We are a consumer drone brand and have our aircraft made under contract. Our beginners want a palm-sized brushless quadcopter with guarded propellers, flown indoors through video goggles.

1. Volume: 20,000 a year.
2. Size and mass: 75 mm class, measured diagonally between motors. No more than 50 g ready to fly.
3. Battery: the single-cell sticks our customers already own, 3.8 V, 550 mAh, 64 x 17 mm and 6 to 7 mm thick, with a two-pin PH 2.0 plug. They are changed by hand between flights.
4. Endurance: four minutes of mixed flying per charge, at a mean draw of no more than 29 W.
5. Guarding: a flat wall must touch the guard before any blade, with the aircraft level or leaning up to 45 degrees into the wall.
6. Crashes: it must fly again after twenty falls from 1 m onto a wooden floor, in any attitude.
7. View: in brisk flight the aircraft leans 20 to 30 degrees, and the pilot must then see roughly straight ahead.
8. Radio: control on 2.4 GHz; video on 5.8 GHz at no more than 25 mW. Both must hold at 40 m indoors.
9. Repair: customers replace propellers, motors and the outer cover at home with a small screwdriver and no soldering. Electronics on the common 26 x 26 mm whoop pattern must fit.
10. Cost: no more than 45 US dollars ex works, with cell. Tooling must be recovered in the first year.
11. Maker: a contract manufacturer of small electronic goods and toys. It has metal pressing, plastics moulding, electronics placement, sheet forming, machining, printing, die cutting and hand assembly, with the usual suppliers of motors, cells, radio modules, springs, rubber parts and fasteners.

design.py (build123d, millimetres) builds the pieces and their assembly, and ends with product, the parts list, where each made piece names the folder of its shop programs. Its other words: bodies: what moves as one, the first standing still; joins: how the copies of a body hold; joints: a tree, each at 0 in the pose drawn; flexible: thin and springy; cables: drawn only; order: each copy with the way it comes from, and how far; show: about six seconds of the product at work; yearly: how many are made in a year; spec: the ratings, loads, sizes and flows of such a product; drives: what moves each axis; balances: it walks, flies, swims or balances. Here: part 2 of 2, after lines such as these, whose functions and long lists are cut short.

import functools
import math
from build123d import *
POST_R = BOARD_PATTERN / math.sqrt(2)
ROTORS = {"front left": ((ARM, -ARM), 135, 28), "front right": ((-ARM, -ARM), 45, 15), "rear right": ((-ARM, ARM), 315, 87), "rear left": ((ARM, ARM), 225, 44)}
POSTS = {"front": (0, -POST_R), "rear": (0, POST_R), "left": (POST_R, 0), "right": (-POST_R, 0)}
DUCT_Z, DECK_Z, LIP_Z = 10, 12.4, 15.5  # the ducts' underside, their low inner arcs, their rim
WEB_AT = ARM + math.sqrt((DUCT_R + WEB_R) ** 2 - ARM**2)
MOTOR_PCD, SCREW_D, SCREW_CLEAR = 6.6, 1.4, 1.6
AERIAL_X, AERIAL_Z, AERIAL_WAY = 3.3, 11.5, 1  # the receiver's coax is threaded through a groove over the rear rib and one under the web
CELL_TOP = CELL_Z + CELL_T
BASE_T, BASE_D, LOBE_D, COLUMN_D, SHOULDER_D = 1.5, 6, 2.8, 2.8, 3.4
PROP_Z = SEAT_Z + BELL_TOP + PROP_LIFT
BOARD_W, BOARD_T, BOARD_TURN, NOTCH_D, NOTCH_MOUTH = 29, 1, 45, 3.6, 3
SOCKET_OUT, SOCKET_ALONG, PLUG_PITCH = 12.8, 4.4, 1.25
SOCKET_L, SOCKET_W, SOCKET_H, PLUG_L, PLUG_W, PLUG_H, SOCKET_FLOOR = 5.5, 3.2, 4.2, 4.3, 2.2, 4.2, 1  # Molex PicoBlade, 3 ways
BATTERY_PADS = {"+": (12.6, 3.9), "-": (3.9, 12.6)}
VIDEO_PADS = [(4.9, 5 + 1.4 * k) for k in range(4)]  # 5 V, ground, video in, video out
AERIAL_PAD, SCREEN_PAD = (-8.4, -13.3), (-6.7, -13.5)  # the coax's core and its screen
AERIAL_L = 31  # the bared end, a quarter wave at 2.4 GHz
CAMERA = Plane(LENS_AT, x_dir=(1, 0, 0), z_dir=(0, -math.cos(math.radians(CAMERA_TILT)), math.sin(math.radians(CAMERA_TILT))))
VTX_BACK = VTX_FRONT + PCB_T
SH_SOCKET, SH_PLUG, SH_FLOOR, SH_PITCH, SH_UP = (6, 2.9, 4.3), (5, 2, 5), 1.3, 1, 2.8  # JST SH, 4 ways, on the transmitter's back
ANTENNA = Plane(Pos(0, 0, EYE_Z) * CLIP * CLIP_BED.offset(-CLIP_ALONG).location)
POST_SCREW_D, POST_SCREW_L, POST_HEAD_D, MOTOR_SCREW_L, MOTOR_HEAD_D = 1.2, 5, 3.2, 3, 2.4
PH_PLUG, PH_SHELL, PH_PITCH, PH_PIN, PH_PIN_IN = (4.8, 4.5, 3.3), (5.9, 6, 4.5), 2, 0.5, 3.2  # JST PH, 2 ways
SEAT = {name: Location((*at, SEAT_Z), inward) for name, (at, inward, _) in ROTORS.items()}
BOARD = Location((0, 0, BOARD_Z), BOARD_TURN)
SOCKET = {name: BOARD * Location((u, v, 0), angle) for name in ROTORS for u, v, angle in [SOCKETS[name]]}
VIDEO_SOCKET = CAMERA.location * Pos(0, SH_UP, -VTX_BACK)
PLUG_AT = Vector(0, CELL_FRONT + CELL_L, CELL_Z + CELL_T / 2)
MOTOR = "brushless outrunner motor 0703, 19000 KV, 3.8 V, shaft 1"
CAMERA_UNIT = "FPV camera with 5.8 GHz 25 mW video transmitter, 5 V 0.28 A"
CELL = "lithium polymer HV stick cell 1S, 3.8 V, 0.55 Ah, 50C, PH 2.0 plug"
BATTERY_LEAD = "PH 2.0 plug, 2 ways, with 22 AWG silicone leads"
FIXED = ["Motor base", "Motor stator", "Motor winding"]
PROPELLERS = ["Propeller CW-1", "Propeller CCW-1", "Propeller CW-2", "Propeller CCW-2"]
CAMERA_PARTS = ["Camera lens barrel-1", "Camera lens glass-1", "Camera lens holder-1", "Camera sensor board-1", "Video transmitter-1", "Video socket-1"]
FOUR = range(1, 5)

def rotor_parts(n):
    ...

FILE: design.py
def motor_parts(n):
    return [*(f"{name}-{n}" for name in FIXED), f"Motor bush-{n}", f"Motor bush-{n + 4}", *rotor_parts(n)]


def motor_part(material, finish, grams):
    return {"bought": MOTOR, "material": material, "finish": finish, "grams": grams}


def cable(d, finish, *stations):
    return {"d": d, "finish": finish, "through": [["frame", [round(v, 2) for v in Vector(at)], [round(v, 3) for v in Vector(way).normalized()]] for at, way in stations]}


def motor_lead(name, k):
    """Phase k = -1, 0, 1: out between the base's lobes, along the inner struts, under the duct and up into the plug."""
    seat = Plane(SEAT[name])
    plug = (SOCKET[name] * Pos(0, 0, -SOCKET_FLOOR - PLUG_H)).position + seat.y_dir * k * PLUG_PITCH
    run = Vector(plug.X - seat.origin.X, plug.Y - seat.origin.Y).normalized()
    return cable(0.7, "black rubber", (seat.from_local_coords((2.2, 0.72 * k, 2.05)), seat.x_dir), (seat.from_local_coords((9, 0.72 * k, 1.3)), seat.x_dir),
                 (plug - run * 3.2 - Vector(0, 0, 2.8), run), (plug + Vector(0, 0, 0.4), (0, 0, 1)))


def on_board(pad, z):
    return (BOARD * Pos(*pad, z)).position


def battery_lead(pole, side, finish):
    """Down from the board either side of the USB plug's way, back over the cell outside the runners, and round in a loop into the plug."""
    over, radius = (CELL_TOP + DUCT_Z) / 2, 5.7 - side * PH_PITCH / 2
    centre = PLUG_AT + Vector(-5.7, PH_SHELL[1], 0)
    return cable(1.4, finish, (on_board(BATTERY_PADS[pole], 0), (0, 0, -1)), ((side * 5.7, 16, over), (0, 1, 0)), ((side * 5.3, 21, over), (-0.25, 1, 0)), ((1.4 * side - 7, 28 + side, over), (-1.2 - 0.7 * side, 1, 0)),
                 (centre + Vector(-radius, 0, 2), (0, 1, -0.3)), (centre + Vector(0, radius, 0.3), (1, 0, -0.1)), (centre + Vector(radius, 0, 0), (0, -1, 0)))


def video_wire(k, finish):
    """From the plug down the right of the spine, and in a slack bow onto its land."""
    start = (VIDEO_SOCKET * Pos((1.5 - k) * SH_PITCH, 0, 0.4 - SH_FLOOR - SH_PLUG[2])).position
    land = on_board(VIDEO_PADS[k], BOARD_T)
    return cable(0.6, finish, (start, -CAMERA.z_dir), ((-2.3 - 0.7 * k, land.Y - 0.8, 20.5), (-0.3, 0.1, -1)), (land, (0.7 - 0.2 * k, 0.1, -1)))


def aerial():
    """A coax along the board's front left edge and back under it, through the frame's grooves and out between the rear ducts, where its bared end stands free behind the cell."""
    bared, way = Vector(AERIAL_X, WEB_AT + 2, AERIAL_Z), Vector(0, 1, 0)
    return [
        cable(0.8, "black rubber", (on_board(SCREEN_PAD, -0.2), (1, 1, -0.3)), (on_board((-2.6, -13.7), -2), (1, 1.1, -0.4)), (on_board((1, -10.6), -2.6), (0, 1, 0)),
              ((4.8, 12.6, AERIAL_Z), way), ((AERIAL_X, POST_R - 1, AERIAL_Z), way), (bared, way)),
        cable(0.5, "white rubber", (bared, way), (bared + way * AERIAL_L, way)),
    ]


product = {
    "name": "1S brushless whoop, FPV quadcopter",
    "yearly": 20000,
    "pieces": {
        "Frame": {"folder": "frame", "material": "PP", "finish": "#ecebe8 plastic", "flexible": True},
        "Propeller CW": {"folder": "propeller_cw", "material": "PA6", "finish": "black plastic"},
        "Propeller CCW": {"folder": "propeller_ccw", "material": "PA6", "finish": "black plastic"},
        "Canopy": {"folder": "canopy", "material": "PC", "finish": "#0f86f2 plastic"},
        "Camera mount": {"folder": "camera_mount", "material": "PA6", "finish": "black plastic"},
        "Flight board": {"folder": "flight_board", "material": "FR4", "finish": "black plastic"},
        "Motor base": {**motor_part("aluminium 7075-T6", "black paint", 0.2), "threads": [
            {"male": False, "d": SCREW_D, "pitch": 0.3, "from": list(hole.position), "to": list(hole.position + Vector(0, 0, BASE_T))} for hole in PolarLocations(MOTOR_PCD / 2, 3, 60)]},
        "Motor stator": motor_part("electrical steel M270-35A", "steel", 0.38),
        "Motor winding": motor_part("copper", "copper", 0.37),
        "Motor bush": motor_part("brass C360", "brass", 0.03),
        "Motor shaft": motor_part("stainless steel 420", "stainless steel", 0.08),
        "Motor bell cap": motor_part("aluminium 7075-T6", "black paint", 0.08),
        "Motor rotor yoke": motor_part("steel DC01", "black paint", 0.47),
        "Motor magnet ring": motor_part("neodymium magnet", "nickel", 0.25),
        "Motor brass washer": motor_part("brass C260", "brass", 0.003),
        "Motor plastic washer": motor_part("PTFE", "white plastic", 0.001),
        "Motor clip": motor_part("spring steel", "blackened steel", 0.004),
        "Motor screw": {"bought": "cross-recess pan screw M1.4 x 3, thread lock", "material": "steel", "finish": "blackened steel",
                        "threads": [{"male": True, "d": SCREW_D, "pitch": 0.3, "from": [0, 0, 0], "to": [0, 0, -MOTOR_SCREW_L]}]},
        "Post screw": {"bought": "cross-recess flange screw for plastics 1.2 x 5", "material": "steel", "finish": "nickel",
                       "threads": [{"male": True, "d": POST_SCREW_D, "pitch": -0.4, "from": [0, 0, 0], "to": [0, 0, -POST_SCREW_L]}]},
        "Grommet": {"bought": "damping grommet for whoop boards, 2.6 x 4.8 x 3.9", "material": "silicone", "finish": "black rubber"},
        "Motor socket": {"bought": "PicoBlade header, 3 ways, 1.25 mm, upright", "material": "PA6", "finish": "#f1ede0 plastic", "grams": 0.09},
        "Motor plug": {"bought": "PicoBlade plug, 3 ways, 1.25 mm, with the motor's 30 AWG leads", "material": "PA6", "finish": "#f1ede0 plastic", "grams": 0.2},
        "Camera lens barrel": {"bought": CAMERA_UNIT, "material": "PC", "finish": "black plastic", "grams": 0.7},
        "Camera lens glass": {"bought": CAMERA_UNIT, "material": "glass", "finish": "#3b3f58 paint", "grams": 0.1},
        "Camera lens holder": {"bought": CAMERA_UNIT, "material": "PC", "finish": "black plastic", "grams": 0.4},
        "Camera sensor board": {"bought": CAMERA_UNIT, "material": "FR4", "finish": "black plastic", "grams": 0.7},
        "Video transmitter": {"bought": CAMERA_UNIT, "material": "FR4", "finish": "black plastic", "grams": 1.0},
        "Video socket": {"bought": CAMERA_UNIT, "material": "PA6", "finish": "#f1ede0 plastic", "grams": 0.07},
        "Video plug": {"bought": "SH plug, 4 ways, 1.0 mm, with 30 AWG leads", "material": "PA6", "finish": "#f1ede0 plastic", "grams": 0.12},
        "Video antenna": {"bought": "5.8 GHz sleeve dipole antenna on a coax tail", "material": "brass C260", "finish": "black rubber", "grams": 0.7},
        "Cell": {"bought": CELL, "material": "lithium polymer", "finish": "#f2f2f2 plastic", "grams": 12.9},
        "End cap": {"bought": CELL, "material": "ABS", "finish": "#f2f2f2 plastic", "grams": 0.4},
        "Cell contact": {"bought": CELL, "material": "brass C260", "finish": "nickel", "grams": 0.1},
        "Battery plug": {"bought": BATTERY_LEAD, "material": "PA6", "finish": "#f1ede0 plastic", "grams": 0.88},  # with its leads
        "Plug pin": {"bought": BATTERY_LEAD, "material": "brass C260", "finish": "nickel", "grams": 0.01},
    },
    "bodies": {"frame": ["Frame-1"], **{f"{name} rotor": [*rotor_parts(n), propeller] for n, name, propeller in zip(FOUR, ROTORS, PROPELLERS)}},
    "joins": [
        *([propeller, f"Motor shaft-{n}", "press"] for n, propeller in zip(FOUR, PROPELLERS)),
        *([f"Motor socket-{n}", "Flight board-1", "solder"] for n in FOUR),
        *([f"Motor plug-{n}", f"Motor socket-{n}", "press"] for n in FOUR),  # a friction lock that is unplugged by hand
        ["Camera lens holder-1", "Camera mount-1", "snap"],
        ["Video antenna-1", "Camera mount-1", "snap"],
        ["Video plug-1", "Video socket-1", "press"],  # a friction lock that is unplugged by hand
        ["Cell-1", "Frame-1", "clamp"],  # it slides in and out by hand
        ["Battery plug-1", "End cap-1", "press"],  # a friction lock that is unplugged by hand
    ],
    "joints": [{"name": name, "type": "hinge", "on": "frame", "moves": f"{name} rotor", "at": [*at, PROP_Z], "axis": [0, 0, 1]} for name, (at, _, _) in ROTORS.items()],
    # 0.50 mN m/A: 2.4 A lasting, 5 A at the controller's limit; 19,000 rpm/V at 3.8 V runs free at 72,200 rpm; with its propeller, on a full cell, an estimated 38,000
    "drives": [{"joint": name, "by": [f"Motor stator-{n}", f"Motor magnet ring-{n}"], "rated": 0.0012, "peak": 0.0025, "speed": 38000 * 6, "brake": False} for n, name in zip(FOUR, ROTORS)],
    "balances": True,
    # VBAT: the cell, 3.8 V (4.35 full), 8 A mean, 14 A at full throttle and some 17 A for seconds when full, by the red and black lead to J1 and J2
    #   there is no fuse and no switch: the motors stop on disarming or loss of the link, and pulling the plug isolates the cell
    #   motors: front left from J401, front right J201, rear right J101, rear left J301; each three bridges and an EFM8, 5 A, by three black leads
    #   the cell is charged off the aircraft and has no protection board: the processor watches its voltage. The USB socket over it feeds only the 5 V rail, and is used with the cell out
    #   no brakes or encoders: the bridges brake, and the idle phase tells the rotor's angle
    # 5 V: step-up converter U5 with its diode, 0.5 A: camera and transmitter (0.28 A) from J4 by the red and black wires and the SH plug; yellow and white carry the video through the overlay chip
    # 3.3 V: regulator U6, 0.15 A: processor, gyro, overlay chip and receiver, whose aerial is the coax on J5 and J6
    # heat: the board lies level with the propellers and the ducts are low beside it, so their wash cools it
    "cables": [
        *(motor_lead(name, k) for name in ROTORS for k in (-1, 0, 1)),
        battery_lead("+", 1, "red rubber"),
        battery_lead("-", -1, "black rubber"),
        *(video_wire(k, f"{colour} rubber") for k, colour in enumerate(("red", "black", "yellow", "white"))),
        cable(1.1, "black rubber", (CAMERA.from_local_coords((3.2, -4.6, -VTX_BACK)), (0, 1, -0.1)), ((2.2, 0.5, 21.2), (-0.5, 1, -0.05)), (ANTENNA.origin, ANTENNA.z_dir)),
        *aerial(),
    ],
    # the motors come with their leads and plugs on, the transmitter with its antenna; the battery lead, the aerial and the camera's lead are soldered to the board before it goes in
    "order": [
        {"put": ["Frame-1"]},
        *({"put": motor_parts(n), "from": [0, 0, 1], "travel": 20} for n in FOUR),
        {"put": [f"Motor screw-{n}" for n in range(1, 13)], "from": [0, 0, -1], "travel": 10},
        {"group": "board", "steps": [
            {"put": ["Flight board-1"]},
            {"put": [f"Motor socket-{n}" for n in FOUR], "from": [0, 0, -1], "travel": 8},
            *({"put": [f"Grommet-{n}"], "from": [x / POST_R, y / POST_R, 0], "travel": 8} for n, (x, y) in zip(FOUR, POSTS.values()))]},
        {"put": ["@board"], "from": [0, 0, 1], "travel": 15},
        {"put": ["Camera mount-1"], "from": [0, 0, 1], "travel": 15},
        {"put": ["Post screw-1", "Post screw-2"], "from": [0, 0, 1], "travel": 25},
        {"put": CAMERA_PARTS, "from": list(CAMERA.y_dir), "travel": 20},
        {"put": ["Video plug-1"], "path": [list(CAMERA.z_dir * -4), [0, 0, 15]]},
        {"put": ["Video antenna-1"], "from": [0, 0, 1], "travel": 20},
        {"put": ["Canopy-1"], "path": [list(CAMERA.z_dir * 3.5), [0, 0, 25]]},
        {"put": ["Post screw-3", "Post screw-4"], "from": [0, 0, 1], "travel": 25},
        *({"put": [f"Motor plug-{n}"], "path": [[0, 0, -3.6], [math.copysign(3, x), 0, 0], [0, 0, -10]]} for n, ((x, _), _, _) in zip(FOUR, ROTORS.values())),  # once the board is screwed down
        {"put": PROPELLERS, "from": [0, 0, 1], "travel": 15},  # each shaft is backed from below, through its seat: the struts would not bear the push
        {"put": ["Cell-1", "End cap-1", "Cell contact-1", "Cell contact-2"], "from": [0, 1, 0], "travel": 80},
        {"put": ["Battery plug-1", "Plug pin-1", "Plug pin-2"], "from": [0, 1, 0], "travel": 10},
    ],
    "show": [{"move": {"front left": -1440, "front right": 1440, "rear right": -1440, "rear left": 1440}, "seconds": 6, "steady": True}],
    "spec": {"grams": 42, "volts": 3.8, "watts": 29, "run_hours": 0.067},  # 28.4 g dry, and an estimated 13.5 g of cell
}
